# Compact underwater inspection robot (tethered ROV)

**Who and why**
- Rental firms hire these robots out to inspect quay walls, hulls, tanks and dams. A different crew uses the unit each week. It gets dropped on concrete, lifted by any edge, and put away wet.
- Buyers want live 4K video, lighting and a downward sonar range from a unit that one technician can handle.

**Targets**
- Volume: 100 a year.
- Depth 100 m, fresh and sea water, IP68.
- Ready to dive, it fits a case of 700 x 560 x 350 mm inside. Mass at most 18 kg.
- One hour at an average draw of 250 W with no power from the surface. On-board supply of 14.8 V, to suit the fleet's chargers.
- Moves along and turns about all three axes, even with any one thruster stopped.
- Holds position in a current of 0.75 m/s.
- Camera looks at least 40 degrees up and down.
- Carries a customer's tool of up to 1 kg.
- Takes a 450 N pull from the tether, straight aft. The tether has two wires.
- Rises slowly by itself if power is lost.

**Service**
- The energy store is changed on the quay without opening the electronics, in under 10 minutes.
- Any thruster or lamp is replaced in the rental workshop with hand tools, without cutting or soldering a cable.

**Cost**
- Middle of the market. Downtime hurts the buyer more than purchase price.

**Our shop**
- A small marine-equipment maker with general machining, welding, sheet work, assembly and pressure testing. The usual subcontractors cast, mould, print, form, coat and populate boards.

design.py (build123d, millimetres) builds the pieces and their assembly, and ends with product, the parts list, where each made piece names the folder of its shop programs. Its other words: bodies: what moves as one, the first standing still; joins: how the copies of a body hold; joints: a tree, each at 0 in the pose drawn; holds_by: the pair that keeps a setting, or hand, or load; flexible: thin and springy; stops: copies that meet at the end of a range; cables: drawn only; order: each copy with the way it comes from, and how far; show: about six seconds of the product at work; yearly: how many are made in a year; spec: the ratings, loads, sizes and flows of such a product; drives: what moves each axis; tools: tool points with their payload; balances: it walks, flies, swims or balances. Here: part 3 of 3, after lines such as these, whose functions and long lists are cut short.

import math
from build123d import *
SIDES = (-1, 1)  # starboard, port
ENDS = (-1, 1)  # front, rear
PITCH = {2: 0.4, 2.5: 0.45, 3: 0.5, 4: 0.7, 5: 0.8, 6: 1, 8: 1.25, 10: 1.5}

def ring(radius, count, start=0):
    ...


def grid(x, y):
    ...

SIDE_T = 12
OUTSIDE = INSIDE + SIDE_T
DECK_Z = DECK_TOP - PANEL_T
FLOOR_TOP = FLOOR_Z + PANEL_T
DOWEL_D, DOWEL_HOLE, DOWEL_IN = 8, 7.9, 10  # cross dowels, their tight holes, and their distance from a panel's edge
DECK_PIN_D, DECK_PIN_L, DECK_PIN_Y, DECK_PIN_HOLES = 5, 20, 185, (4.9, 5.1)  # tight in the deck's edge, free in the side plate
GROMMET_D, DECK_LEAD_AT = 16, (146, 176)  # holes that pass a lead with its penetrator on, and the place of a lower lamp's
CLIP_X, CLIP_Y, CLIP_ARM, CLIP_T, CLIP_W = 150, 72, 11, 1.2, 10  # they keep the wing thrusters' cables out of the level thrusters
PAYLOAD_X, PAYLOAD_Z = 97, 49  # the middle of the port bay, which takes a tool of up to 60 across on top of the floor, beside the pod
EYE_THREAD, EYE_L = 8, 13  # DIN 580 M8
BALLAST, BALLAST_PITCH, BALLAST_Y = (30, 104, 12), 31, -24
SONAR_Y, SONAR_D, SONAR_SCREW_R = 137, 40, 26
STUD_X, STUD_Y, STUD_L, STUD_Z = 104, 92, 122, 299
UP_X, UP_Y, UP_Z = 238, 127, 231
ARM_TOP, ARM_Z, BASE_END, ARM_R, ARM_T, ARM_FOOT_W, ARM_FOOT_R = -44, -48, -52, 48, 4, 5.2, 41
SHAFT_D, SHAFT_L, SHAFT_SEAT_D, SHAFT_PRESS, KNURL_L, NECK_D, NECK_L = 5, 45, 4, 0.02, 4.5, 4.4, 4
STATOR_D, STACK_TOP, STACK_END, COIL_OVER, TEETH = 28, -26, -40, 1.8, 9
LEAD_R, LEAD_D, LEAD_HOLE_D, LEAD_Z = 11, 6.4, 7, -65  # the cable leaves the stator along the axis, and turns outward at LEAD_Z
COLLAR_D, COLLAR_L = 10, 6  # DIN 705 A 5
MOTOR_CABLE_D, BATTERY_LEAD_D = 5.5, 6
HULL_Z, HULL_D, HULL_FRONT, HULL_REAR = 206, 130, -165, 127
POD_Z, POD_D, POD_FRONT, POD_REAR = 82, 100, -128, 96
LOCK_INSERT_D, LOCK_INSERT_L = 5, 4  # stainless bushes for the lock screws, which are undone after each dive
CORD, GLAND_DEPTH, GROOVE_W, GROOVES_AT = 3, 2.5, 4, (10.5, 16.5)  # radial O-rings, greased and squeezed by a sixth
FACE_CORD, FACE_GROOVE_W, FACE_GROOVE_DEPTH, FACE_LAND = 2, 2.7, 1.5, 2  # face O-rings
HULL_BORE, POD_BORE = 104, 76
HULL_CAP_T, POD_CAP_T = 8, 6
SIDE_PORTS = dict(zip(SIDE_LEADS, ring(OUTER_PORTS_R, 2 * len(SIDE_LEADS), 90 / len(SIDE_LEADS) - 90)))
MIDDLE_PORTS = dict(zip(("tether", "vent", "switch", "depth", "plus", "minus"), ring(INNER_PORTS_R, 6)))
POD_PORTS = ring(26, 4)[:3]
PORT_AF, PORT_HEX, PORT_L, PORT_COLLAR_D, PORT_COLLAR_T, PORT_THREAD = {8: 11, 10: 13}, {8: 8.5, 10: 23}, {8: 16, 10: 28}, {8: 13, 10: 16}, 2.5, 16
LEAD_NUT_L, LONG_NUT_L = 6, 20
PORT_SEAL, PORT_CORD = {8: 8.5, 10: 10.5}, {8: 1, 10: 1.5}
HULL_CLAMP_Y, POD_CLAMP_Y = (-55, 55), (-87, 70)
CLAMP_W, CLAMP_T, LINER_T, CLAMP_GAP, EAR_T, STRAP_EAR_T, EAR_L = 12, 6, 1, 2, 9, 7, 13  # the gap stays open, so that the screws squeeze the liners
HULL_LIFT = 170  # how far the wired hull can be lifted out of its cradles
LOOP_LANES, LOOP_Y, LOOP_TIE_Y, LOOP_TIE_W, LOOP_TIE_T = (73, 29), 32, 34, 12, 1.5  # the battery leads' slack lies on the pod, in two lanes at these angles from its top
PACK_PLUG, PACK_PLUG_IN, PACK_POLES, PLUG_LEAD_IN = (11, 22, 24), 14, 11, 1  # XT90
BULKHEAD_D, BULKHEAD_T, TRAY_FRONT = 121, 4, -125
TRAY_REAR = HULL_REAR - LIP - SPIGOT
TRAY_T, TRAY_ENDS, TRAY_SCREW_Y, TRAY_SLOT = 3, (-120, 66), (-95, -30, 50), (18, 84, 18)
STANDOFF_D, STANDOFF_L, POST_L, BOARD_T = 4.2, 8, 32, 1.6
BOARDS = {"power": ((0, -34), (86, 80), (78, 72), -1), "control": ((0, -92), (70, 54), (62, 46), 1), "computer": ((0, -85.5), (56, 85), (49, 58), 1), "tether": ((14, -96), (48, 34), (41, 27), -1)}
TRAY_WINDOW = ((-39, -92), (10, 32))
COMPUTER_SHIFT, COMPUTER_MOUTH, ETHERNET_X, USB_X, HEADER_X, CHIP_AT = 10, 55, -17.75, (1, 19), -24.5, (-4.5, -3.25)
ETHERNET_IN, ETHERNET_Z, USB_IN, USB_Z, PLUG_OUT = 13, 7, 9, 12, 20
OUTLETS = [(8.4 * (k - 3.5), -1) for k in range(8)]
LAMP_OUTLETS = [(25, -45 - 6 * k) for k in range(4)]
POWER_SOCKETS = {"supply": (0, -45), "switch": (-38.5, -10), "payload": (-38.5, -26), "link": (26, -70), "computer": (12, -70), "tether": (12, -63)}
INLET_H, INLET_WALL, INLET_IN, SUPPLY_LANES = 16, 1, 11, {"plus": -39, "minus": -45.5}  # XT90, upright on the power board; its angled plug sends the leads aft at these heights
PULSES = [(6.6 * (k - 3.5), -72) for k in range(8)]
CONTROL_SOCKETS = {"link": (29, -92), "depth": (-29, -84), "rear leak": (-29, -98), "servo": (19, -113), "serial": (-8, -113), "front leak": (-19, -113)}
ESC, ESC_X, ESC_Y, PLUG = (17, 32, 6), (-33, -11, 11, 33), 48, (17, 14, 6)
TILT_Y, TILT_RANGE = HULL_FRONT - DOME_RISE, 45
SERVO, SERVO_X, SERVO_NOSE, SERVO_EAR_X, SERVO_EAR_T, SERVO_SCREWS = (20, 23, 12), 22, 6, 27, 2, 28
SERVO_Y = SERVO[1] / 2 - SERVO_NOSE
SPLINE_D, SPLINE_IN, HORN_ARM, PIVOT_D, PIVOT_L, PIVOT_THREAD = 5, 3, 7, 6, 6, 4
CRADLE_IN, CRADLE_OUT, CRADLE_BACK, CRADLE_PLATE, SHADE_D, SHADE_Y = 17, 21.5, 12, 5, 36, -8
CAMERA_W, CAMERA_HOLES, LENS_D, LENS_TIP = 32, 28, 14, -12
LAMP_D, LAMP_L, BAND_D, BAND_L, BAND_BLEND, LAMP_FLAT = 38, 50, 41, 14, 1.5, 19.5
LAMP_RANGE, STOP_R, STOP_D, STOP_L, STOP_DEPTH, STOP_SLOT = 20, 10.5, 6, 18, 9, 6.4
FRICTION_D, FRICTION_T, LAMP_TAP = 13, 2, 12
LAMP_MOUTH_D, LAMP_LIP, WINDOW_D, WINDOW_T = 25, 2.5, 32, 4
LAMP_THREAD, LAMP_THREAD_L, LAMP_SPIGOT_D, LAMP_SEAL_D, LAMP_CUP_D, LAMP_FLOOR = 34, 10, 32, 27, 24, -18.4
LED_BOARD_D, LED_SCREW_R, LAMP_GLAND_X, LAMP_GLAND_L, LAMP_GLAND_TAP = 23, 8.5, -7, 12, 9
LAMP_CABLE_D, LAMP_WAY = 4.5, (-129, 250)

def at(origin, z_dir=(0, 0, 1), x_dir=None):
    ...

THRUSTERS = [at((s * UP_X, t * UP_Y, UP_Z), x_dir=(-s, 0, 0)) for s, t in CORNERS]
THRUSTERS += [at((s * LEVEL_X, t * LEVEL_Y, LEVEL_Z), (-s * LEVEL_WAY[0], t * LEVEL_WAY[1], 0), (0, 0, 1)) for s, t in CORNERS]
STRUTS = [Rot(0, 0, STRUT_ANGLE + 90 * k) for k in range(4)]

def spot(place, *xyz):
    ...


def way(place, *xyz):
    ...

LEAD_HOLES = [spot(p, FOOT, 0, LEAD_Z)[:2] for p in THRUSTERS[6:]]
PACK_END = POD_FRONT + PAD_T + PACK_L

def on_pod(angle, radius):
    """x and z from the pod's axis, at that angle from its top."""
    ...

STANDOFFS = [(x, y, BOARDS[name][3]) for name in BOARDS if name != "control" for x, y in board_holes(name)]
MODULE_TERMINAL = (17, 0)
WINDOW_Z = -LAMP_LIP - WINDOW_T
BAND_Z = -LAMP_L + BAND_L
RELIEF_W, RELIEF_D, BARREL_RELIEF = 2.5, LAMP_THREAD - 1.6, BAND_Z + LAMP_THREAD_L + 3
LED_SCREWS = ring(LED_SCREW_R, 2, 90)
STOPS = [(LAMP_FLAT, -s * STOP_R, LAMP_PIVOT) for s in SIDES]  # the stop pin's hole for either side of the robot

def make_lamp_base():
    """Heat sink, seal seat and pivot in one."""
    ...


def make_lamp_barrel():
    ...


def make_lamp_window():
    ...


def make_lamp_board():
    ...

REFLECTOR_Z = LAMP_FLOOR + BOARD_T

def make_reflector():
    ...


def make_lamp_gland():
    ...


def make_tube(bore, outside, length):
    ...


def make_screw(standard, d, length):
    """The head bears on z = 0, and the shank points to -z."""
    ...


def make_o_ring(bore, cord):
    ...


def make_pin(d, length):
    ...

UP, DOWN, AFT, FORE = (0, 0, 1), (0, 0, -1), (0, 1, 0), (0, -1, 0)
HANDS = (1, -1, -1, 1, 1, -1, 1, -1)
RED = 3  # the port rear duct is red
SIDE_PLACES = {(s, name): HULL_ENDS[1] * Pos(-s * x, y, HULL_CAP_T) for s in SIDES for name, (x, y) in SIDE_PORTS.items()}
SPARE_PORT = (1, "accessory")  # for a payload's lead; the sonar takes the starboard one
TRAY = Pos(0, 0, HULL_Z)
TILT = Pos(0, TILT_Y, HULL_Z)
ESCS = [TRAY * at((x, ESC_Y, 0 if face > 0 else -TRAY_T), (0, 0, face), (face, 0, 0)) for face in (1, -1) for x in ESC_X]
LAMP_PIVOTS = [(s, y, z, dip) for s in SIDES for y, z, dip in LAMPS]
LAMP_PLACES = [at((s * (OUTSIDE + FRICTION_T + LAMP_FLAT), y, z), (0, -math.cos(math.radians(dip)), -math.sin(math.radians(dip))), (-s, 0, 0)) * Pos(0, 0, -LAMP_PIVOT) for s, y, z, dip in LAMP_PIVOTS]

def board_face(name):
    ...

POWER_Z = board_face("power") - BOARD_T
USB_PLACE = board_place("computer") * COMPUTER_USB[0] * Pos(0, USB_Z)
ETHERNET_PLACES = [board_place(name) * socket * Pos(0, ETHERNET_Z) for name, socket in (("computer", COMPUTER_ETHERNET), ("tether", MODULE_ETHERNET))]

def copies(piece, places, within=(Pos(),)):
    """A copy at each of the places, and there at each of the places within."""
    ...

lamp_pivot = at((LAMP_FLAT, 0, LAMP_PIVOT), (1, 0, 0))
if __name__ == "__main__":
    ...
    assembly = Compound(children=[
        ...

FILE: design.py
        *copies(make_screw("TAPPING", 2.2, 6.5), [TILT * at((x, CRADLE_BACK + BOARD_T, z), AFT) for x, z in grid(CAMERA_HOLES, CAMERA_HOLES)]),  # Camera screw

        *copies(make_lamp_base(), LAMP_PLACES),  # Lamp base
        *copies(make_lamp_barrel(), LAMP_PLACES),  # Lamp barrel
        *copies(make_lamp_window(), LAMP_PLACES, [Pos(0, 0, WINDOW_Z)]),  # Lamp window
        *copies(make_o_ring(LAMP_SEAL_D, FACE_CORD), LAMP_PLACES, [Pos(0, 0, WINDOW_Z - FACE_GROOVE_DEPTH / 2)]),  # Lamp seal
        *copies(make_lamp_board(), LAMP_PLACES, [Pos(0, 0, LAMP_FLOOR)]),  # Lamp board
        *copies(make_screw("ISO7045", 2, 6), LAMP_PLACES, [Pos(x, y, REFLECTOR_Z) for x, y in LED_SCREWS]),  # Lamp board screw
        *copies(make_reflector(), LAMP_PLACES),  # Reflector
        *copies(make_lamp_gland(), LAMP_PLACES, [at((LAMP_GLAND_X, 0, -LAMP_L), DOWN)]),  # Lamp gland
        *copies(make_pin(STOP_D, STOP_L), [p * at(STOPS[k // 2], (1, 0, 0)) for k, p in enumerate(LAMP_PLACES)], [Pos(0, 0, -STOP_DEPTH)]),  # Stop pin
        *copies(make_tube(5.3, FRICTION_D, FRICTION_T + 0.4), LAMP_PLACES, [lamp_pivot * Pos(0, 0, -0.2)]),  # Friction washer
        *copies(make_tube(5.3, 10, 1), LAMP_PLACES, [lamp_pivot * Pos(0, 0, FRICTION_T + SIDE_T)]),  # Lamp washer
        *copies(make_screw("ISO7380", 5, 25), LAMP_PLACES, [lamp_pivot * Pos(0, 0, FRICTION_T + SIDE_T + 1)]),  # Lamp screw
    ])


# ---- Cables
def lead(d, frame, corners, finish="black rubber", first="frame"):
    """A cable through corners in that frame, bent to just over three diameters. Its first point lies on the body named."""
    corners = [Vector(spot(frame, *c)) for c in corners]
    ways = [(b - a).normalized() for a, b in zip(corners, corners[1:])]
    points, radius = [(corners[0], ways[0])], 3.05 * d
    for corner, before, after in zip(corners[1:], ways, ways[1:]):
        half = math.radians(before.get_angle(after)) / 2
        if half > 0.01:
            reach = radius * math.tan(half)
            crown = corner + (after - before).normalized() * (radius / math.cos(half) - radius)
            points += [(corner - before * reach, before), *[(crown, (before + after).normalized())] * (half > 0.3), (corner + after * reach, after)]
    points.append((corners[-1], ways[-1]))
    short = lambda v, digits: [round(u, digits) for u in v]
    return {"d": d, "finish": finish, "through": [["frame" if k else first, short(p, 2), short(w, 4)] for k, (p, w) in enumerate(points)]}


CAP_FACE = HULL_REAR + HULL_CAP_T
PORT_IN = CAP_FACE - PORT_THREAD
POD_PORT_IN = POD_REAR + POD_CAP_T - PORT_THREAD
LEAD_LEVEL, CLIP_LEVEL = UP_Z + LEAD_Z, DECK_Z - CLIP_T - MOTOR_CABLE_D / 2
CONTROL_Z = board_face("control") + BOARD_T
HEADER_Z = board_face("computer") + BOARD_T + 8.5


def battery_coil(s):
    """A lead's slack behind the cup's floor, which lets the rear cap be put on after the dock is wired."""
    pod_x, plug = POD_PORTS[0][0], PACK_END + PACK_PLUG[2] - PACK_PLUG_IN
    turn = [(0, 0, PACK_POLES / 2), (0, 14, PACK_POLES / 2), (-40, 32, -28), (22, 24, -36), (28, 34, 30), (-18, 34, 34), (-pod_x, 34, 0), (-pod_x, POD_PORT_IN - plug, 0)]
    return [(-s * x, plug + y, s * z) for x, y, z in turn]


def service_loop(d, inset=0):
    """A lead's way forward on the pod's shoulder, over its strap, round under the tie, and aft again; a second lead lies inset degrees within the first."""
    low, high, lying = LOOP_LANES[0] - inset, LOOP_LANES[1] + inset, (POD_D + d) / 2 + 0.3
    middle, half, raised, slant = (low + high) / 2, (low - high) / 2, lying + LINER_T + CLAMP_T + 0.3, math.tan(math.radians(22.5))
    bend, strap_y = math.radians(half) * lying, POD_CLAMP_Y[1]
    lane = [(half, strap_y + CLAMP_W, raised), (half, strap_y - CLAMP_W, raised), (half, LOOP_TIE_Y + 8, lying), (half, LOOP_Y - bend * slant, lying), (half * slant, LOOP_Y - bend, lying + 0.8)]
    corners = [(on_pod(middle + k * angle, r), y) for k in (1, -1) for angle, y, r in lane[::k]]
    return [(x, y, POD_Z + z) for (x, z), y in corners]

def outer_cables(s):
    """One side's leads, from each thruster and lamp along the hull to its rear cap. Each has the slack for HULL_LIFT: the battery's and the sonar's in a loop on the pod."""
    side = lambda corners: [(s * x, y, z) for x, y, z in corners]
    port = lambda name, y: [(SIDE_PORTS[name][0], v, HULL_Z + SIDE_PORTS[name][1]) for v in (y, CAP_FACE)]
    root = lambda k: [spot(THRUSTERS[k], LEAD_R, 0, z) for z in (ARM_Z, LEAD_Z)]
    gland = lambda k, out: spot(LAMP_PLACES[k], LAMP_GLAND_X, 0, out)
    (fore, aft), pod_x, (way_x, way_y), (cap_x, cap_z) = LEAD_HOLES, POD_PORTS[0][0], DECK_LEAD_AT, MIDDLE_PORTS["minus"]
    motors = [[*root(2), (158, -UP_Y, LEAD_LEVEL), (CLIP_X, -92, CLIP_LEVEL), (CLIP_X, -50, CLIP_LEVEL), (114, -30, CLIP_LEVEL), (108, -20, 224), (84, 12, 224), (84, 170, 224), *port("front wing", 170)],
              [*root(3), (158, UP_Y, LEAD_LEVEL), (CLIP_X, 92, CLIP_LEVEL), (CLIP_X, 48, CLIP_LEVEL), (118, 18, CLIP_LEVEL), (116, 12, 231), (84, 50, 231), (84, 177, 231), *port("rear wing", 177)],
              [*root(6), (*fore, 238), (84, fore[1], 238), (84, 184, 238), *port("front level", 184)],
              [*root(7), (*aft, 216), (130, 191, 212), (66, 191, 206), *port("rear level", 191)]]
    lamps = [[gland(2, LAMP_FLOOR), gland(2, -LAMP_L - 31), (190, *LAMP_WAY), (70, *LAMP_WAY), (70, 168, LAMP_WAY[1]), *port("upper lamp", 168)],
             [gland(3, LAMP_FLOOR), gland(3, -LAMP_L - 27), (166, -156, 90), (167, -186, 128), (way_x, -way_y, 172), (way_x, -way_y, 226), (118, -150, 231), (77, -136, 231), (77, 168, 231), *port("lower lamp", 168)]]
    supply = [(pod_x, POD_PORT_IN, POD_Z), (pod_x, 150, POD_Z), (66, 150, 86), *service_loop(BATTERY_LEAD_D), (cap_x + 6, 183, 134), (cap_x, 183, HULL_Z + cap_z), (cap_x, PORT_IN, HULL_Z + cap_z)]
    sonar = [(0, SONAR_Y, FLOOR_TOP + 36), (0, SONAR_Y, 84), (42, 134, 108), *service_loop(LAMP_CABLE_D, 6), (30, 168, 126), *port("accessory", 168)]
    colour = "red rubber" if s < 0 else "black rubber"
    return ([lead(MOTOR_CABLE_D, Pos(), side(way_)) for way_ in motors] + [lead(BATTERY_LEAD_D, Pos(), side(supply), colour), lead(BATTERY_LEAD_D, Pos(0, 0, POD_Z), battery_coil(s), colour)]
            + [lead(LAMP_CABLE_D, Pos(), side(way_), first=f"lamp {k + 2 + s}") for k, way_ in enumerate(lamps)] + [lead(LAMP_CABLE_D, Pos(), side(sonar))] * (s != SPARE_PORT[0]))


def inner_cables():
    """The wiring on the tray. The battery's two leads are tied together, so that their fields cancel."""
    wire = lambda d, corners, colour, first="frame": lead(d, TRAY, corners, colour + " rubber", first)
    side = lambda s, name, y: [(s * SIDE_PORTS[name][0], v, SIDE_PORTS[name][1]) for v in (CAP_FACE, y)]
    middle = lambda name, y: [(MIDDLE_PORTS[name][0], v, MIDDLE_PORTS[name][1]) for v in (PORT_IN, y)]
    below = lambda xy, lane, top=2: [(*xy, lane), (*xy, POWER_Z - top)]
    above = lambda xy, lane: [(*xy, lane), (*xy, CONTROL_Z + 2)]
    header = lambda y: [(HEADER_X, y, 27), (HEADER_X, y, HEADER_Z)]
    tail = lambda place, out: [spot(TRAY.inverse() * place, 0, 0, PLUG_OUT + v) for v in (0, out)]
    power, control, window = POWER_SOCKETS, CONTROL_SOCKETS, TRAY_WINDOW[0][0]
    terminal = lambda y, lane: below((BOARDS["tether"][0][0] + MODULE_TERMINAL[0], BOARDS["tether"][0][1] + y), lane, 9)
    front, plug = ESC_Y - ESC[1] / 2, ESC_Y + ESC[1] / 2 + PLUG[1]
    wires = []
    for k, (name, place) in enumerate(zip(("rear wing", "front level", "front level", "rear wing", "front wing", "rear level", "rear level", "front wing"), ESCS)):
        x, _, z = spot(place, 0, 0, ESC[2] / 2)
        z, top, n = z - HULL_Z, k < 4, 2 * (k % 4) + (k >= 4)
        feed, pulse = x + (-5 if top else 5), x + (4 if top else -1)
        wires += [wire(3.5, [*side(math.copysign(1, x), name, PORT_IN - 10), (x, plug + 10, z), (x, plug, z)], "blue"),
                  wire(3, [(feed, front, z), (feed, 22, z), (OUTLETS[n][0], 21, -33), *below(OUTLETS[n], -33)], "red"),
                  wire(1.2, [(pulse, front, z), (pulse, 26 if top else 20, z), (PULSES[n][0], 20 if top else 16, 43), *above(PULSES[n], 43)], "white")]
    for (name, lane), y, colour in zip(SUPPLY_LANES.items(), (62, 72), ("red", "black")):
        wires.append(wire(BATTERY_LEAD_D, [*middle(name, 98), (0, y, lane), (0, power["supply"][1] + PACK_PLUG[1] / 2, lane)], colour))
    for k, (xy, (s, name)) in enumerate(zip(LAMP_OUTLETS, ((1, "lower lamp"), (1, "upper lamp"), (-1, "upper lamp"), (-1, "lower lamp")))):
        upper, lane = name == "upper lamp", -38 - 2.5 * k
        down = [(s * 22, 86, 30), (s * 22, 82, -25)] if upper else [(s * 41, 92, 16), (s * 40, 90, -22)]
        across = [(s * 22, 0, lane)] if s > 0 else [(s * 22, xy[1] - 4, lane), (10, xy[1] - 4, lane)]
        wires.append(wire(2, [*side(s, name, 108), *down, (s * 22, 60, lane), *across, *below(xy, lane)], "yellow"))
    ethernet = [*tail(ETHERNET_PLACES[0], 22), (-18, 14, -38), (-24, 0, -39), (-36, -14, -38), (-40, -70, -34), *tail(ETHERNET_PLACES[1], 12)[::-1]]
    return wires + [
        wire(2, [*middle("switch", 100), (-34, 50, 18), (-40, 13, 14), (-40, 12, -24), *below(power["switch"], -24)], "blue"),
        wire(2, [*middle("tether", 100), (31, 88, -18), (26, 72, -46), (12, 40, -52), (12, -70, -52), *terminal(-4, -40)], "green"),
        wire(2, [*middle("depth", 100), (-30, 84, 22), (-20, 30, 48), (-16, -10, 48), *above(control["depth"], 46)], "white"),
        wire(2, [*side(-1, "accessory", 104), (-30, 70, -42), (-34, 50, -43), (-32, -70, -44), (window + 3, -80, -26), (window, -80, 27), *header(-80)], "grey"),
        wire(2.5, [*below(power["link"], -30)[::-1], (37, -50, -34), (38, 12, -34), (37, 12, 30), (33, -20, 44), *above(control["link"], 44)], "grey"),
        wire(2, [*below(power["computer"], -30)[::-1], (window, -106, -30), (window, -106, 27), *header(-106)], "red"),
        wire(1.5, [*below(power["tether"], -35)[::-1], *terminal(4, -33)], "red"),
        wire(2.5, ethernet, "blue"),
        wire(1.5, [*above(control["serial"], 42)[::-1], (window, -102, 42), (window, -100, 27), *header(-100)], "white"),
        wire(2.2, [(0, TILT_Y + CRADLE_BACK + BOARD_T + 4, 0), (0, -143, 0), (-1, -137, -22), (-16, -137, -22), (-12, -137, 47), (-4, -100, 52), (1, 2, 52), *tail(USB_PLACE, 12)[::-1]], "black", "camera"),
        *[wire(1, [(39 + e, TILT_Y + SERVO_Y + SERVO[1] / 2, 0), (39 + e, -141, 0), (19 + e, -137, 43), *above((control["servo"][0] + e, control["servo"][1]), 43)], colour)
          for e, colour in ((-1.3, "black"), (0, "red"), (1.3, "yellow"))],
        wire(1.2, [(0, TRAY_FRONT + BULKHEAD_T + 3, -54), (0, -112, -54), (window - 3, -106, -34), (window - 3, -104, 40), (-30, -113, 46), *above(control["front leak"], 46)], "blue"),
        wire(1.2, [(0, TRAY_REAR - BULKHEAD_T - 3, -55), (0, 74, -55), (-12, 70, -44), (-22, 72, -14), (-22, 72, 20), (-33, -20, 44), *above(control["rear leak"], 44)], "blue"),
    ]


# ---- Order of assembly
def named(piece, *numbers):
    return [f"{piece}-{n}" for n in numbers]


def share(piece, k, each=1):
    """The copies of a piece that belong to unit k, counted from 0."""
    return named(piece, *range(k * each + 1, (k + 1) * each + 1))


def put(names, direction=None, travel=40, frame=Pos()):
    return {"put": names, "from": [round(v, 6) for v in way(frame, *direction)], "travel": travel} if direction else {"put": names}


def group(name, *steps):
    return {"group": name, "steps": list(steps)}


def duct_name(k):
    return "Red duct-1" if k == RED else f"Duct-{k + (k < RED)}"


def propeller_name(k):
    return f"Propeller {'right' if HANDS[k] > 0 else 'left'}-{HANDS[:k + 1].count(HANDS[k])}"


def thruster_steps(k):
    p, bushes = THRUSTERS[k], share("Bush", k, 2)
    return [group(f"rotor {k + 1}", put(share("Rotor base", k)), put(share("Shaft", k), DOWN, 10, p), put(share("Magnet ring", k), DOWN, 50, p), put([propeller_name(k)], UP, 30, p), put(share("Propeller screw", k, 2), UP, 12, p)),
            group(f"motor {k + 1}", put(share("Thruster base", k)), put(share("Stator", k), UP, 40, p), put(bushes[:1], UP, 8, p), put(bushes[1:], DOWN, 12, p), put([f"@rotor {k + 1}"], UP, 45, p),
                  put(share("Collar", k), DOWN, 12, p), put(share("Set screw", k), AFT, 8, p), put(share("Nose cone", k), DOWN, 15, p), put(share("Nose screw", k, 2), DOWN, 45, p)),
            group(f"thruster {k + 1}", put([duct_name(k)]), put(share("Insert", k, 4), (1, 0, 0), 8, p), put([f"@motor {k + 1}"], DOWN, 48, p),
                  *[put([screw], (1, 0, 0), 12, p * strut) for screw, strut in zip(share("Arm screw", k, 4), STRUTS)])]


def lamp_steps(k):
    p = LAMP_PLACES[k]
    return group(f"lamp {k + 1}", put(share("Lamp base", k)), put(share("Stop pin", k), (1, 0, 0), 10, p), put(share("Lamp gland", k), DOWN, 12, p), put(share("Lamp board", k), UP, 16, p), put(share("Lamp board screw", k, 2), UP, 20, p),
                 put(share("Reflector", k), UP, 14, p), put(share("Lamp seal", k), UP, 6, p), put(share("Lamp window", k), UP, 6, p), put(share("Lamp barrel", k), UP, 40, p), put(share("Friction washer", k), (1, 0, 0), 10, p))


def deck_steps(k):
    return group(f"deck {k + 1}", put(share("Deck", k)), put(share("Stud", k, 2), UP, 30), put(share("Stud lock nut", k, 2), DOWN, 12), put(share("Stud nut", k, 2), UP, 110),
                 put([f"@thruster {2 * k + 5}", f"@thruster {2 * k + 6}"], DOWN, 20), put(share("Deck thruster screw", k, 8), UP, 20), put(named("Cross dowel", *range(6 * k + 3, 6 * k + 7)), UP, 15), put(share("Deck pin", k, 2), (SIDES[k], 0, 0), 12),
                 put([*share("Lead grommet", k, 2), f"Lamp grommet-{2 * k + 2}"], UP, 14), put(share("Cable clip", k, 2), DOWN, 10), put(share("Clip screw", k, 2), UP, 24), put(share("Clip nut", k, 2), DOWN, 10))


def side_steps(k):
    out, back = (SIDES[k], 0, 0), (-SIDES[k], 0, 0)
    return [put(share("Wing bracket", k, 4), out, 20), put(share("Bracket screw", k, 4), out, 50), put(share("Bracket nut", k, 4), back, 11),
            put(share("Wing", k), out, 40), put(share("Wing screw", k, 4), UP, 25), put(share("Wing nut", k, 4), DOWN, 12),
            put([f"@thruster {2 * k + 1}", f"@thruster {2 * k + 2}"], UP, 110), put(share("Wing thruster screw", k, 8), back, 20),
            put([f"@lamp {2 * k + 1}", f"@lamp {2 * k + 2}"], out, 30), put(share("Lamp washer", k, 2), back, 5), put(share("Lamp screw", k, 2), back, 28), put([f"Lamp grommet-{2 * k + 1}"], back, 14)]


def across_steps(piece, k):
    """The two copies that go into either side of flange k."""
    return [put([copy], (s * (-1) ** k, 0, 0), 12) for copy, s in zip(share(piece, k, 2), SIDES)]


def flange_steps(flange_copy, housing, k, inward):
    return [put([flange_copy]), *across_steps("Lock insert", k + 2 * (housing == "Pod")), {"put": share(f"{housing} seal", k, 2), "from": list(inward), "travel": 25},
            put(share(f"{housing} face seal", k), [-v for v in inward], 6)]


def lock_steps(k):
    return across_steps("Lock screw", k)


def fitting_steps(copy, seal, nut):
    """One fitting of the rear cap, held by a spanner while its nut is tightened."""
    return [put([seal], AFT, 5), put([copy], AFT, 20), put([nut], FORE, 24)]


MIDDLE_FITTINGS = ["Tether socket-1", "Vent-1", "Switch-1", "Depth sensor-1", "Penetrator-1", "Penetrator-2"]
SIDE_FITTINGS = share("Lead penetrator", 0, len(SIDE_PLACES) - 1)
SIDE_FITTINGS.insert(list(SIDE_PLACES).index(SPARE_PORT), "Blank plug-1")


def board_steps(k, piece, face):
    return [put([piece], (0, 0, face), 25), put(share("Board screw", k, 4), (0, 0, face), 25)]


ORDER = [
    *[step for k in range(8) for step in thruster_steps(k)],
    *[lamp_steps(k) for k in range(4)],
    *[deck_steps(k) for k in range(2)],
    group("decks", put(["@deck 1"]), put(share("Hull cradle", 0, 2), UP, 70), put(named("Cradle screw", 1, 3), DOWN, 120), put(["@deck 2"], (1, 0, 0), 50), put(named("Cradle screw", 2, 4), DOWN, 120),
          put(["Tie bar-1"], AFT, 30), put(share("Tie screw", 0, 2), UP, 24), put(["Tether eye-1"], AFT, 16)),
    group("pod front", *flange_steps("Pod flange-1", "Pod", 0, AFT), put(["Pod front cap-1"], FORE, 10), put(share("Pod screw", 0, 6), FORE, 16), put(["Battery pad-1"], AFT, 40)),
    group("pod cap", put(["Pod rear cap-1"]), put(named("Port seal", 7, 8, 9), AFT, 5), put(["Penetrator-3", "Penetrator-4", "Vent-2"], AFT, 20), put(share("Port nut", 0, 3), FORE, 14)),
    group("dock", put(["Battery cup-1"]), put(share("Dock insert", 0, 2), AFT, 8), put(["Battery plug-1"], AFT, 24), put(share("Dock screw", 0, 2), AFT, 12)),
    group("pod rear", *flange_steps("Pod flange-2", "Pod", 1, FORE), put(["@dock"], FORE, 10), put(share("Cup screw", 0, 3), FORE, 160), put(["@pod cap"], AFT, 16), put(share("Pod screw", 1, 6), AFT, 16)),
    group("pack", put(["Battery-1"]), put(["Pull strap-1"], FORE, 90)),
    group("pod", put(["Pod tube-1"]), put(["@pod rear"], AFT, 180), *lock_steps(3), put(["@pack"], FORE, 160), put(["@pod front"], FORE, 40), *lock_steps(2)),
    group("power", put(["Power board-1"]), put(["Supply inlet-1"], DOWN, 10)),
    group("tray deck", put(["Tray deck-1"]), put([f"Standoff-{k + 1}" for k, p in enumerate(STANDOFFS) if p[2] > 0], DOWN, 12), put([f"Standoff-{k + 1}" for k, p in enumerate(STANDOFFS) if p[2] < 0], UP, 12),
          put(share("Speed controller", 0, 4), UP, 10), put(share("Speed controller", 1, 4), DOWN, 10), put(share("Post", 0, 4), UP, 8), put(["Heat pad-1"], UP, 40), put(["Power pad-1"], DOWN, 10),
          *board_steps(0, "@power", -1), *board_steps(3, "Tether module-1", -1), *board_steps(2, "Computer-1", 1), *board_steps(1, "Control board-1", 1),
          put(["Camera plug-1", "Ethernet plug-1"], AFT, 16), put(["Ethernet plug-2"], (-1, 0, 0), 16)),
    group("camera", put(["Servo case-1", "Servo spline-1"]), put(["Camera cradle-1"], (-1, 0, 0), 8), {"put": ["Horn screw-1"], "path": [[-8, 0, 0], [0, 0, 30]]}, put(["Tilt insert-1"], (-1, 0, 0), 6), put(["Camera-1"], AFT, 30), put(share("Camera screw", 0, 4), AFT, 12)),
    group("nose", put(["Front bulkhead-1"]), put(["Camera bracket-1"], FORE, 10), put(share("Mount screw", 0, 4), FORE, 16), put(share("Mount nut", 0, 4), AFT, 8), put(["Leak probe-1"], AFT, 6),
          put(["@camera"], UP, 45), put(share("Servo screw", 0, 2), (1, 0, 0), 20), put(["Tilt sleeve-1"], (-1, 0, 0), 10), put(["Tilt screw-1"], (-1, 0, 0), 14)),
    group("rails", put(["Rear bulkhead-1"]), put(share("Rail", 0, 2), FORE, 10), put(share("Rear rail screw", 0, 2), AFT, 16), put(["Leak probe-2"], FORE, 6)),
    group("tray", *flange_steps("Hull flange-1", "Hull", 1, FORE), put(["@rails"], FORE, 10), put(share("Bulkhead screw", 0, 4), FORE, 14), put(["@tray deck"], UP, 70), put(share("Tray screw", 0, 6), UP, 12),
          put(["@nose"], FORE, 15), put(share("Front rail screw", 0, 2), FORE, 16)),
    group("dome", *flange_steps("Dome flange-1", "Hull", 0, AFT), put(["Dome-1"], FORE, 10), put(["Dome ring-1"], FORE, 60), put(share("Hull screw", 0, 6), FORE, 18)),
    group("tube", put(["Hull tube-1"]), put(["@dome"], FORE, 32), *lock_steps(0)),
    put(["Floor-1"]), put(named("Cross dowel", 1, 2, 7, 8), UP, 15),
    put(share("Ballast", 0, 4), UP, 10), put(share("Ballast screw", 0, 8), DOWN, 24), put(["Sonar-1"], UP, 20), put(share("Sonar screw", 0, 3), DOWN, 20),
    put(share("Pod saddle", 0, 2), UP, 10), put(share("Saddle screw", 0, 4), DOWN, 24), put(named("Pod liner", 1, 3), UP, 55), put(["@pod"], UP, 60), put(named("Pod liner", 2, 4), UP, 55),
    put(share("Pod strap", 0, 2), UP, 60), put(share("Strap screw", 1, 4), UP, 20),
    put(["Side plate-1"], (-1, 0, 0), 20), put(named("Frame screw", 1, 2), (-1, 0, 0), 35), {"put": ["@decks"], "path": [[11, 0, 0], [0, 0, 220]]},
    put(named("Frame screw", 3, 4, 5, 6) + share("Tie end screw", 0, 2), (-1, 0, 0), 35),
    put(["Side plate-2"], (1, 0, 0), 20), put(share("Frame screw", 1, 6) + share("Tie end screw", 1, 2), (1, 0, 0), 35),
    *side_steps(0), *side_steps(1),
    # Every lead now hangs on the frame, with its penetrator on. The open tray lies on a stand over the cradles, is wired there, and the tube goes over it from the front.
    group("hull cap", put(["Hull cap-1"]), *[step for k, copy in enumerate(MIDDLE_FITTINGS, 1) for step in fitting_steps(copy, f"Port seal-{k}", f"Long nut-{k}")],
          *[step for k, copy in enumerate(SIDE_FITTINGS, 1) for step in fitting_steps(copy, f"Lead seal-{k}", f"Lead nut-{k}")]),
    group("hull", put(["@tray"]), put(share("Motor plug", 0, 8), AFT, 10), put(["@hull cap"], AFT, 24), put(share("Hull screw", 1, 6), AFT, 18), put(["Supply plug-1"], DOWN, 14), put(["@tube"], FORE, 310), *lock_steps(1)),
    put(named("Hull liner", 1, 3), UP, 70), put(["@hull"], UP, HULL_LIFT), put(named("Hull liner", 2, 4), UP, 70), put(share("Hull strap", 0, 2), UP, 75), put(share("Strap screw", 0, 4), UP, 20),
    {"put": ["Loop tie-1"], "in_place": "tied"},
    put(["Cover-1"], UP, 115), put(share("Cover washer", 0, 4), UP, 12), put(share("Cover nut", 0, 4), UP, 12),
]


# ---- The product
def made(folder, material, finish, **more):
    return {"folder": folder, "material": material, "finish": finish, **more}


def bought(name, finish=None, material=None, grams=None, threads=None):
    return {key: value for key, value in (("bought", name), ("finish", finish), ("material", material), ("grams", grams), ("threads", threads)) if value}


def stainless(name):
    return bought(name, "stainless steel", "stainless steel 316")


def nitrile(name):
    return bought(name, "black rubber", "rubber NBR")


def thread(male, d, start, end):
    return {"male": male, "d": d, "pitch": PITCH[d], "from": list(start), "to": list(end)}


def gland_nut(name, d, length, grams):
    return bought(f"{name} M{d}, {PORT_AF[d]} across flats, {length} long", "aluminium", "aluminium 6061-T6", grams, [thread(False, d, (0, 0, 0), (0, 0, length))])


def fitting(name, finish, grams, d=10):
    return bought(name, finish, "aluminium 6061-T6", grams, [thread(True, d, (0, 0, 0), (0, 0, -PORT_THREAD))])


ALU, BLACK = "aluminium 6061-T6", "#3b3836 plastic"
ANODISED, GREY_ANODISED, LAMP_ANODISED = "#3a3939 anodised aluminium", "#6b6662 anodised aluminium", "#524d4b anodised aluminium"
MOTOR, SERVO_NAME = "frameless brushless motor 2814, 14.8 V 17 A 200 W, epoxy sealed", "micro servo, metal gears, 5 V 0.2 N m"
THRUSTER_NAMES = [f"{kind} {side} {end}" for kind in ("vertical", "level") for side in ("starboard", "port") for end in ("front", "rear")]
LAMP_PIECES = {"Lamp base": 1, "Lamp barrel": 1, "Lamp window": 1, "Lamp seal": 1, "Lamp board": 1, "Lamp board screw": 2, "Reflector": 1, "Lamp gland": 1, "Stop pin": 1, "Friction washer": 1, "Lamp washer": 1, "Lamp screw": 1}
ROTOR_PIECES = {"Rotor base": 1, "Magnet ring": 1, "Shaft": 1, "Collar": 1, "Set screw": 1, "Propeller screw": 2}
LAMP_THREADS = {"d": LAMP_THREAD, "pitch": 1, "from": [0, 0, BAND_Z + RELIEF_W], "to": [0, 0, BAND_Z + LAMP_THREAD_L - 1]}


def spin(*turns):
    """The rotors' angles, in turns: four vertical, then four level."""
    return {name: 360 * n * hand for name, n, hand in zip(THRUSTER_NAMES, turns, HANDS)}


product = {
    "name": "Inspection ROV with eight thrusters",
    "yearly": 100,
    "balances": True,
    "pieces": {
        "Side plate": made("side_plate", "HDPE", BLACK), "Wing": made("wing", "HDPE", BLACK), "Deck": made("deck", "HDPE", BLACK), "Floor": made("floor", "HDPE", BLACK),
        "Wing bracket": made("wing_bracket", ALU, ANODISED), "Tie bar": made("tie_bar", ALU, ANODISED), "Ballast": made("ballast", "stainless steel 316", "#2b2927 paint"),
        "Cover": made("cover", "foam", "#dcd24e paint"),  # rigid polyurethane buoyancy foam of 0.25 g/cm3, sealed with epoxy paint
        "Duct": made("duct", "PC", "#2b2927 plastic"), "Red duct": made("duct", "PC", "#5c2c30 plastic"), "Thruster base": made("thruster_base", "PC", "#2b2927 plastic"), "Nose cone": made("nose_cone", "PC", "#2b2927 plastic"),
        "Propeller right": made("propeller_right", "PC", "#2b2927 plastic"), "Propeller left": made("propeller_left", "PC", "#2b2927 plastic"), "Rotor base": made("rotor_base", ALU, ANODISED),
        "Shaft": made("shaft", "stainless steel 316", "stainless steel"),
        "Hull tube": made("hull_tube", ALU, ANODISED), "Dome flange": made("dome_flange", ALU, GREY_ANODISED), "Hull flange": made("hull_flange", ALU, GREY_ANODISED), "Hull cap": made("hull_cap", ALU, ANODISED),
        "Dome": made("dome", "acrylic", "clear"), "Dome ring": made("dome_ring", ALU, GREY_ANODISED),
        "Hull cradle": made("hull_cradle", ALU, ANODISED), "Hull strap": made("hull_strap", ALU, ANODISED),
        "Pod tube": made("pod_tube", ALU, ANODISED), "Pod flange": made("pod_flange", ALU, ANODISED), "Pod front cap": made("pod_front_cap", ALU, ANODISED), "Pod rear cap": made("pod_rear_cap", ALU, ANODISED),
        "Pod saddle": made("pod_saddle", ALU, ANODISED), "Pod strap": made("pod_strap", ALU, ANODISED), "Battery cup": made("battery_cup", "PA12", "grey plastic"), "Battery pad": made("battery_pad", "foam", "black foam"),  # soft closed-cell foam
        "Rear bulkhead": made("rear_bulkhead", "aluminium 5052-H32", "aluminium"), "Front bulkhead": made("front_bulkhead", "ABS", "#5a5553 plastic"), "Rail": made("rail", ALU, "aluminium"), "Tray deck": made("tray_deck", "aluminium 5052-H32", "aluminium"),
        "Power board": made("power_board", "FR4", "green"), "Control board": made("control_board", "FR4", "green"), "Lamp board": made("lamp_board", "FR4", "white"),
        "Camera bracket": made("camera_bracket", "PA12", "#5a5553 plastic"), "Camera cradle": made("camera_cradle", "PA12", "#6f6a68 plastic"),
        "Lamp base": made("lamp_base", ALU, LAMP_ANODISED, threads=[{"male": True, **LAMP_THREADS}]), "Lamp barrel": made("lamp_barrel", ALU, LAMP_ANODISED, threads=[{"male": False, **LAMP_THREADS}]),

        # Machine screws without a lock nut have a nylon locking patch (not the lock screws, which are undone often), and wet threads in aluminium go in with insulating paste
        "Stator": bought(MOTOR, "copper", "electrical steel M270-35A", 56), "Magnet ring": bought(MOTOR, "blackened steel", "stainless steel 430", 42),
        "Bush": bought("flanged plain bush 5 x 7 x 4, for water", "white plastic", "acetal (POM)", 0.2),
        "Collar": bought("shaft collar DIN 705 A 5", "stainless steel", "stainless steel 316", 2.6, [thread(False, 3, (0, COLLAR_D / 2, COLLAR_L / 2), (0, SHAFT_D / 2, COLLAR_L / 2))]),
        "Set screw": stainless("ISO4026 M3x3"), "Insert": stainless("INSERT M3x4"), "Arm screw": stainless("ISO7045 M2.5x8"), "Propeller screw": stainless("ISO7045 M2.5x6"), "Nose screw": stainless("TAPPING 2.2x9.5"),
        "Wing thruster screw": stainless("ISO7380 M3x16"), "Deck thruster screw": stainless("ISO7380 M3x14"),
        "Cross dowel": bought("slotted cross dowel M5, 8 x 10", "blackened steel", "stainless steel 316", 2.7, [thread(False, 5, (-DOWEL_D / 2, 0, 0), (DOWEL_D / 2, 0, 0))]),
        "Frame screw": stainless("ISO7380 M5x30"), "Bracket screw": stainless("ISO7380 M5x25"), "Bracket nut": stainless("ISO7040 M5"), "Wing screw": stainless("ISO7380 M5x22"), "Wing nut": stainless("ISO7040 M5"),
        "Deck pin": stainless(f"ISO2338 {DECK_PIN_D}x{DECK_PIN_L}"), "Tie end screw": stainless("ISO7380 M5x25"),
        "Tie screw": stainless("ISO10642 M5x20"), "Ballast screw": stainless("ISO7380 M5x20"), "Sonar screw": stainless("ISO7380 M3x16"), "Cradle screw": stainless("ISO7380 M5x18"), "Saddle screw": stainless("ISO7380 M5x20"), "Strap screw": stainless("ISO4762 M4x16"),
        "Tether eye": bought("eye bolt DIN 580 M8", "stainless steel", "stainless steel 316", 55, [thread(True, EYE_THREAD, (0, 0, 0), (0, 0, -EYE_L))]),
        "Cable clip": bought("P-clip for cable of 5.5, hole 5.3", "black plastic", "PA6", 0.6), "Clip screw": stainless("ISO7380 M5x20"), "Clip nut": stainless("ISO7040 M5"),
        "Lead grommet": bought("split grommet for a hole of 16 and cable of 5.5", "black rubber", "rubber EPDM", 2.6), "Lamp grommet": bought("split grommet for a hole of 16 and cable of 4.5", "black rubber", "rubber EPDM", 2.7),
        "Sonar": bought("echo sounder sonar 115 kHz, serial, 5 V 0.5 W, 300 m", "black plastic", "acetal (POM)", 135, [thread(False, 3, (x, y, 0), (x, y, 7)) for x, y in ring(SONAR_SCREW_R, 3, 90)]),
        "Stud": stainless(f"ROD M6x{STUD_L}"), "Stud nut": stainless("ISO4032 M6"), "Stud lock nut": stainless("ISO7040 M6"), "Cover nut": stainless("DIN1587 M6"), "Cover washer": bought("large washer ISO 7093, 6.4 x 18 x 1.6", "stainless steel", "stainless steel 316", 2.8),
        "Hull seal": nitrile(f"ORING 118x{CORD}"), "Hull face seal": nitrile(f"ORING {HULL_BORE + 2 * FACE_LAND}x{FACE_CORD}"), "Pod seal": nitrile(f"ORING 88x{CORD}"), "Pod face seal": nitrile(f"ORING {POD_BORE + 2 * FACE_LAND}x{FACE_CORD}"),
        "Port seal": nitrile(f"ORING {PORT_SEAL[10]}x{PORT_CORD[10]}"), "Lead seal": nitrile(f"ORING {PORT_SEAL[8]}x{PORT_CORD[8]}"), "Lamp seal": nitrile(f"ORING {LAMP_SEAL_D}x{FACE_CORD}"),
        "Hull screw": stainless("ISO4762 M3x14"), "Pod screw": stainless("ISO4762 M3x12"), "Lock screw": stainless("ISO7380 M3x6"), "Port nut": bought("ISO4035 M10", "aluminium", ALU),
        "Lead nut": gland_nut("cable gland nut", 8, LEAD_NUT_L, 1), "Long nut": gland_nut("hexagon coupling nut", 10, LONG_NUT_L, 4.5),
        "Lock insert": bought("solid threaded insert, M3 inside and M5 outside, 4 long, with locking patch", "stainless steel", "stainless steel 316", 0.4, [thread(male, d, (0, 0, LOCK_INSERT_L), (0, 0, 0)) for male, d in ((True, LOCK_INSERT_D), (False, 3))]),
        "Lead penetrator": fitting("cable gland, subsea penetrator M8, for cable of 4.5 to 5.5", "#a3261e paint", 5, 8), "Blank plug": fitting("blanking plug M8", "black paint", 5, 8),
        "Penetrator": fitting("cable gland, subsea penetrator M10, for cable of 6", "#a3261e paint", 11), "Vent": fitting("vent and vacuum test plug M10, with a tall knob and a relief valve of 1 bar", "black paint", 14),
        "Tether socket": fitting("wet-mate bulkhead socket M10, 2 poles", "black rubber", 22), "Depth sensor": fitting("pressure and temperature sensor M10, 30 bar, I2C 3.3 V", "#a3261e paint", 14), "Switch": fitting("sealed rotary switch M10, 26 V 5 A", "#a3261e paint", 17),
        "Hull liner": bought("self-adhesive rubber tape 12 x 1.2, 200 long", "black rubber", "rubber EPDM", 3), "Pod liner": bought("self-adhesive rubber tape 12 x 1.2, 152 long", "black rubber", "rubber EPDM", 2),
        "Battery": bought("lithium-ion battery pack 4S 14.8 V 18 Ah 90 A, in a grooved case, with protection board, 100 A fuse, thermistor and XT90 socket", "#2456a8 plastic", "PVC", 1150),
        "Dock insert": bought("INSERT M3x4"), "Dock screw": stainless("ISO7380 M3x8"), "Cup screw": stainless("ISO4762 M3x8"),
        "Loop tie": bought(f"hook-and-loop cable tie {LOOP_TIE_W} x 400", "black plastic", "PA6", 3) | {"flexible": True},
        "Supply inlet": bought("keyed socket XT90, upright, for a circuit board, 2 poles, 90 A", "yellow plastic", "PA6", 7), "Supply plug": bought("keyed plug XT90 with an angled hood, 2 poles, 90 A", "yellow plastic", "PA6", 10),
        "Battery plug": bought("keyed panel plug XT90, 2 poles, 90 A", "yellow plastic", "PA6", 10), "Pull strap": bought("self-adhesive polyester tape 16 x 0.4, 240 long, bare in the middle", "red plastic", "PET", 2),
        "Rear rail screw": stainless("ISO10642 M3x12"), "Front rail screw": stainless("ISO7380 M3x12"), "Bulkhead screw": stainless("ISO4762 M3x10"), "Tray screw": stainless("ISO7380 M3x12"),
        "Standoff": bought(f"STANDOFF M2.5x{STANDOFF_L}"), "Post": bought(f"hexagon spacer M2.5 x {POST_L}, male and female", "brass", "brass C360", 4, [thread(True, 2.5, (0, 0, 0), (0, 0, -TRAY_T)), thread(False, 2.5, (0, 0, POST_L), (0, 0, POST_L - 7))]),
        "Heat pad": bought("thermal gap pad 40 x 40 x 6, 6 W/mK", "grey rubber", "silicone", 28), "Power pad": bought("thermal gap pad 68 x 66 x 6, ultra-soft and insulating, 3 W/mK", "grey rubber", "silicone", 70),
        "Camera plug": bought("plug USB-A", "black plastic", "PVC", 4), "Ethernet plug": bought("plug RJ45 with boot", "#2456a8 plastic", "PVC", 2),
        "Board screw": stainless("ISO7045 M2.5x6"), "Mount screw": stainless("ISO4762 M3x14"), "Mount nut": stainless("ISO10511 M3"),
        "Computer": bought("single-board computer 85 x 56, 5 V 8 W, with heat sink", "#1f6b3a plastic", "FR4", 55), "Tether module": bought("two-wire Ethernet module, 5 V 2 W", "#1f3f8b plastic", "FR4", 22),
        "Speed controller": bought("brushless speed controller ESC, reversing, 7 to 26 V 30 A, with a socket for three bullet contacts", "#2456a8 plastic", "FR4", 12), "Motor plug": bought("keyed plug, 3 poles, 30 A, with clip-in bullet contacts of 3.5", "yellow plastic", "PA6", 3),
        "Leak probe": bought("leak sensor probe, self-adhesive", "#2456a8 plastic", "PVC", 1),
        "Servo case": bought(SERVO_NAME, "black plastic", "ABS", 12), "Servo spline": bought(SERVO_NAME, "brass", "brass C360", 1.5, [thread(False, 2, (CRADLE_OUT - SPLINE_IN, 0, 0), (CRADLE_OUT - SPLINE_IN + 6, 0, 0))]),
        "Servo screw": stainless("TAPPING 2.2x6.5"), "Horn screw": stainless("ISO7045 M2x6"), "Camera screw": stainless("TAPPING 2.2x6.5"),
        "Tilt insert": bought("INSERT M4x4"), "Tilt sleeve": bought("spacer sleeve 4.2 x 6 x 6", "stainless steel", "stainless steel 303", 0.7), "Tilt screw": stainless("ISO7380 M4x10"),
        "Camera": bought("camera module 4K, 3840 x 2160, USB 5 V 1.5 W, M12 lens", "#57535a plastic", "FR4", 16),
        "Lamp board screw": stainless("ISO7045 M2x6"), "Lamp window": bought(f"toughened glass disc {WINDOW_D} x {WINDOW_T}", "clear", "glass", 8), "Reflector": bought("self-adhesive LED reflector 23.5 x 10", "chrome", "PC", 1),
        "Lamp gland": bought("cable gland, subsea penetrator M8 with seal, for cable of 4.5", "#9fb8c0 paint", ALU, 4, [thread(True, 8, (0, 0, 0), (0, 0, 2 - LAMP_GLAND_TAP))]),
        "Stop pin": stainless(f"ISO2338 {STOP_D}x{STOP_L}"), "Friction washer": bought("rubber washer 5.3 x 13 x 2.4", "black rubber", "rubber EPDM", 0.3), "Lamp washer": bought("NYLON M5"), "Lamp screw": stainless("ISO7380 M5x25"),
    },
    "bodies": {
        "frame": ["Floor-1"],
        **{f"rotor {k + 1}": [propeller_name(k)] + [c for piece, n in ROTOR_PIECES.items() for c in share(piece, k, n)] for k in range(8)},
        "camera": ["Camera cradle-1", "Camera-1", "Servo spline-1", "Horn screw-1", "Tilt insert-1", "Tilt sleeve-1", "Tilt screw-1", *share("Camera screw", 0, 4)],
        **{f"lamp {k + 1}": [c for piece, n in LAMP_PIECES.items() for c in share(piece, k, n)] for k in range(4)},
    },
    # Each lamp board lies on thermal paste
    "joins": [
        *[join for k in range(8) for join in (
            [f"Stator-{k + 1}", f"Thruster base-{k + 1}", "glue"], [f"Magnet ring-{k + 1}", f"Rotor base-{k + 1}", "glue"], [f"Shaft-{k + 1}", f"Rotor base-{k + 1}", "press"],
            *[[bush, f"Thruster base-{k + 1}", "press"] for bush in share("Bush", k, 2)], *[[insert, duct_name(k), "press"] for insert in share("Insert", k, 4)],
            [f"Speed controller-{k + 1}", "Tray deck-1", "glue"], [f"Motor plug-{k + 1}", f"Speed controller-{k + 1}", "press"])],
        *[[standoff, "Tray deck-1", "press"] for standoff in share("Standoff", 0, len(STANDOFFS))],
        *[[f"{piece}-{k + 1}", f"{seat}-{k + 1}", "glue"] for k in range(4) for piece, seat in (("Stop pin", "Lamp base"), ("Reflector", "Lamp board"))],
        *[join for k in range(2) for join in ([f"Lamp grommet-{2 * k + 1}", f"Side plate-{k + 1}", "press"], *[[grommet, f"Deck-{k + 1}", "press"] for grommet in (*share("Lead grommet", k, 2), f"Lamp grommet-{2 * k + 2}")])],
        *[[f"{housing} liner-{2 * k + n + 1}", f"{housing} {half}-{k + 1}", "glue"] for housing, base in (("Hull", "cradle"), ("Pod", "saddle")) for k in range(2) for n, half in enumerate((base, "strap"))],
        ["Leak probe-1", "Front bulkhead-1", "glue"], ["Leak probe-2", "Rear bulkhead-1", "glue"], ["Battery pad-1", "Pod front cap-1", "glue"],
        ["Tilt insert-1", "Camera cradle-1", "press"], ["Battery plug-1", "Battery-1", "press"], ["Pull strap-1", "Battery-1", "glue"], ["Heat pad-1", "Tray deck-1", "glue"], ["Power pad-1", "Tray deck-1", "glue"],
        *[[insert, "Battery cup-1", "press"] for insert in share("Dock insert", 0, 2)], ["Loop tie-1", "Pod tube-1", "tie"], ["Supply inlet-1", "Power board-1", "solder"], ["Supply plug-1", "Supply inlet-1", "press"],
        ["Camera plug-1", "Computer-1", "press"], ["Ethernet plug-1", "Computer-1", "press"], ["Ethernet plug-2", "Tether module-1", "press"],
        *[[dowel, f"Deck-{k + 1}" if n > 1 else "Floor-1", "press"] for k in range(2) for n, dowel in enumerate(share("Cross dowel", k, 6))],
        *[[pin, f"Deck-{k + 1}", "press"] for k in range(2) for pin in share("Deck pin", k, 2)],
    ],
    "joints": [
        *[{"name": name, "type": "hinge", "on": "frame", "moves": f"rotor {k + 1}", "at": spot(THRUSTERS[k], 0, 0, STACK_END), "axis": way(THRUSTERS[k], *UP)} for k, name in enumerate(THRUSTER_NAMES)],
        {"name": "camera tilt", "type": "hinge", "on": "frame", "moves": "camera", "at": spot(TILT, 0, 0, 0), "axis": [1, 0, 0], "range": [-TILT_RANGE, TILT_RANGE]},
        *[{"name": f"lamp {k + 1} tilt", "type": "hinge", "on": "frame", "moves": f"lamp {k + 1}", "at": [s * OUTSIDE, y, z], "axis": [1, 0, 0], "range": [-LAMP_RANGE, LAMP_RANGE],
           "holds_by": [f"Friction washer-{k + 1}", f"Side plate-{k // 2 + 1}"]} for k, (s, y, z, _) in enumerate(LAMP_PIVOTS)],
    ],
    "stops": [{"joint": f"lamp {k + 1} tilt", "at": end * LAMP_RANGE, "between": [f"Stop pin-{k + 1}", f"Side plate-{k // 2 + 1}"]} for k in range(4) for end in ENDS],
    "drives": [
        *[{"joint": name, "by": [f"Stator-{k + 1}", f"Magnet ring-{k + 1}"], "rated": 0.4, "peak": 0.5, "speed": 18000} for k, name in enumerate(THRUSTER_NAMES)],
        {"joint": "camera tilt", "by": ["Servo case-1", "Servo spline-1"], "rated": 0.07, "peak": 0.2, "speed": 400},
    ],

    # A payload stands on top of the floor beside the pod, on that side's two spare holes, clear of the skids and under the thrusters. Ballast of its wet weight comes off, from its own side first.
    "tools": [{"on": "Floor-1", "at": [PAYLOAD_X, BALLAST_Y, PAYLOAD_Z], "payload_kg": 1}],
    # Rails
    #   14.8 V, 90 A: battery pack with its own short-circuit protection and 100 A fuse, XT90 dock, two 8 mm2 leads, keyed XT90 inlet on the power board.
    #     The controller holds all thrusters together to 80 A: any four at their peak, or all eight at 10 A.
    #     The power board then loses 14 W, through its pad into the tray; above 70 C its thermistor makes the controller lower that limit.
    #   14.8 V drives: from eight transistors, through a 20 A fuse for each thruster; the lamps' dimmer hangs on it too, with a 2 A fuse for each lamp, and so does a payload's outlet, with 3 A.
    #   14.8 V control: straight from the inlet, through its own 5 A fuse and transistor, to the converter alone.
    #     The rotary switch turns all these transistors off, and so stops every drive and lamp.
    #   5 V, 4 A: the power board's converter, to computer, tether module, control board and servo; camera and sonar take theirs from the computer.
    #   3.3 V, 0.2 A: the control board's regulator, to its controller, inertial sensor, depth sensor and leak probes.
    # Loads
    #   Eight motors, 17 A peak, sensorless, no brake or encoder: 3 x 1 mm2 cable, penetrator, three-pole plug, a 30 A speed controller each;
    #     that takes its supply from an XT30 outlet of the power board, and its pulses from the control board.
    #   Four lamps, 12 W, which dim themselves when hot: two-core cable, penetrator, lamp outlet of the power board, switched on the plus side by the control board.
    #   Tilt servo, 0.7 A, with its own potentiometer: three-core lead to the control board.
    #   Depth sensor and two leak probes: leads to the control board. Camera: USB lead to the computer. Sonar: serial lead to the computer's pin header.
    #   Payload, 3 A at most: its lead takes the blanked port, the power board's free outlet, and a free USB socket of the computer.
    #   Tether: socket on the rear cap, twisted pair to the tether module, Ethernet to the computer, serial lead to the control board.
    # Thrusters, lamps and sonar are built and tested with penetrator and contacts on their leads. A penetrator passes the grommets' holes;
    #   contacts pass the cap and the nut one by one, and then clip into their plug, so that no lead is ever cut.
    #   The battery's leads pass both caps bare, and their plugs are soldered on after. The pack is drawn out before the hull is opened.
    "cables": [*outer_cables(-1), *outer_cables(1), *inner_cables()],
    "order": ORDER,
    "show": [
        {"move": spin(-3, -3, -3, -3, 0, 0, 0, 0), "seconds": 1.2, "steady": True},
        {"light": True, "seconds": 0.3},
        {"move": {**spin(-4, -4, -4, -4, 3, -3, 3, -3), "camera tilt": TILT_RANGE}, "seconds": 1.5, "steady": True},
        {"move": {**spin(-5, -5, -5, -5, 6, -6, 0, 0), "camera tilt": -TILT_RANGE}, "seconds": 1.8, "steady": True},
        {"move": {**spin(-2, -2, -2, -2, 7, -7, 1, -1), "camera tilt": 0}, "seconds": 1.2, "steady": True},
    ],
    # The watts are those of cruising; all thrusters together may draw 1180.
    "spec": {"grams": 15000, "size": [618, 500, 305], "volts": 14.8, "watts": 250, "run_hours": 1, "ip": 68,
             "loads": [{"on": "Tether eye-1", "newtons": 450, "way": [0, 1, 0]}]},
}
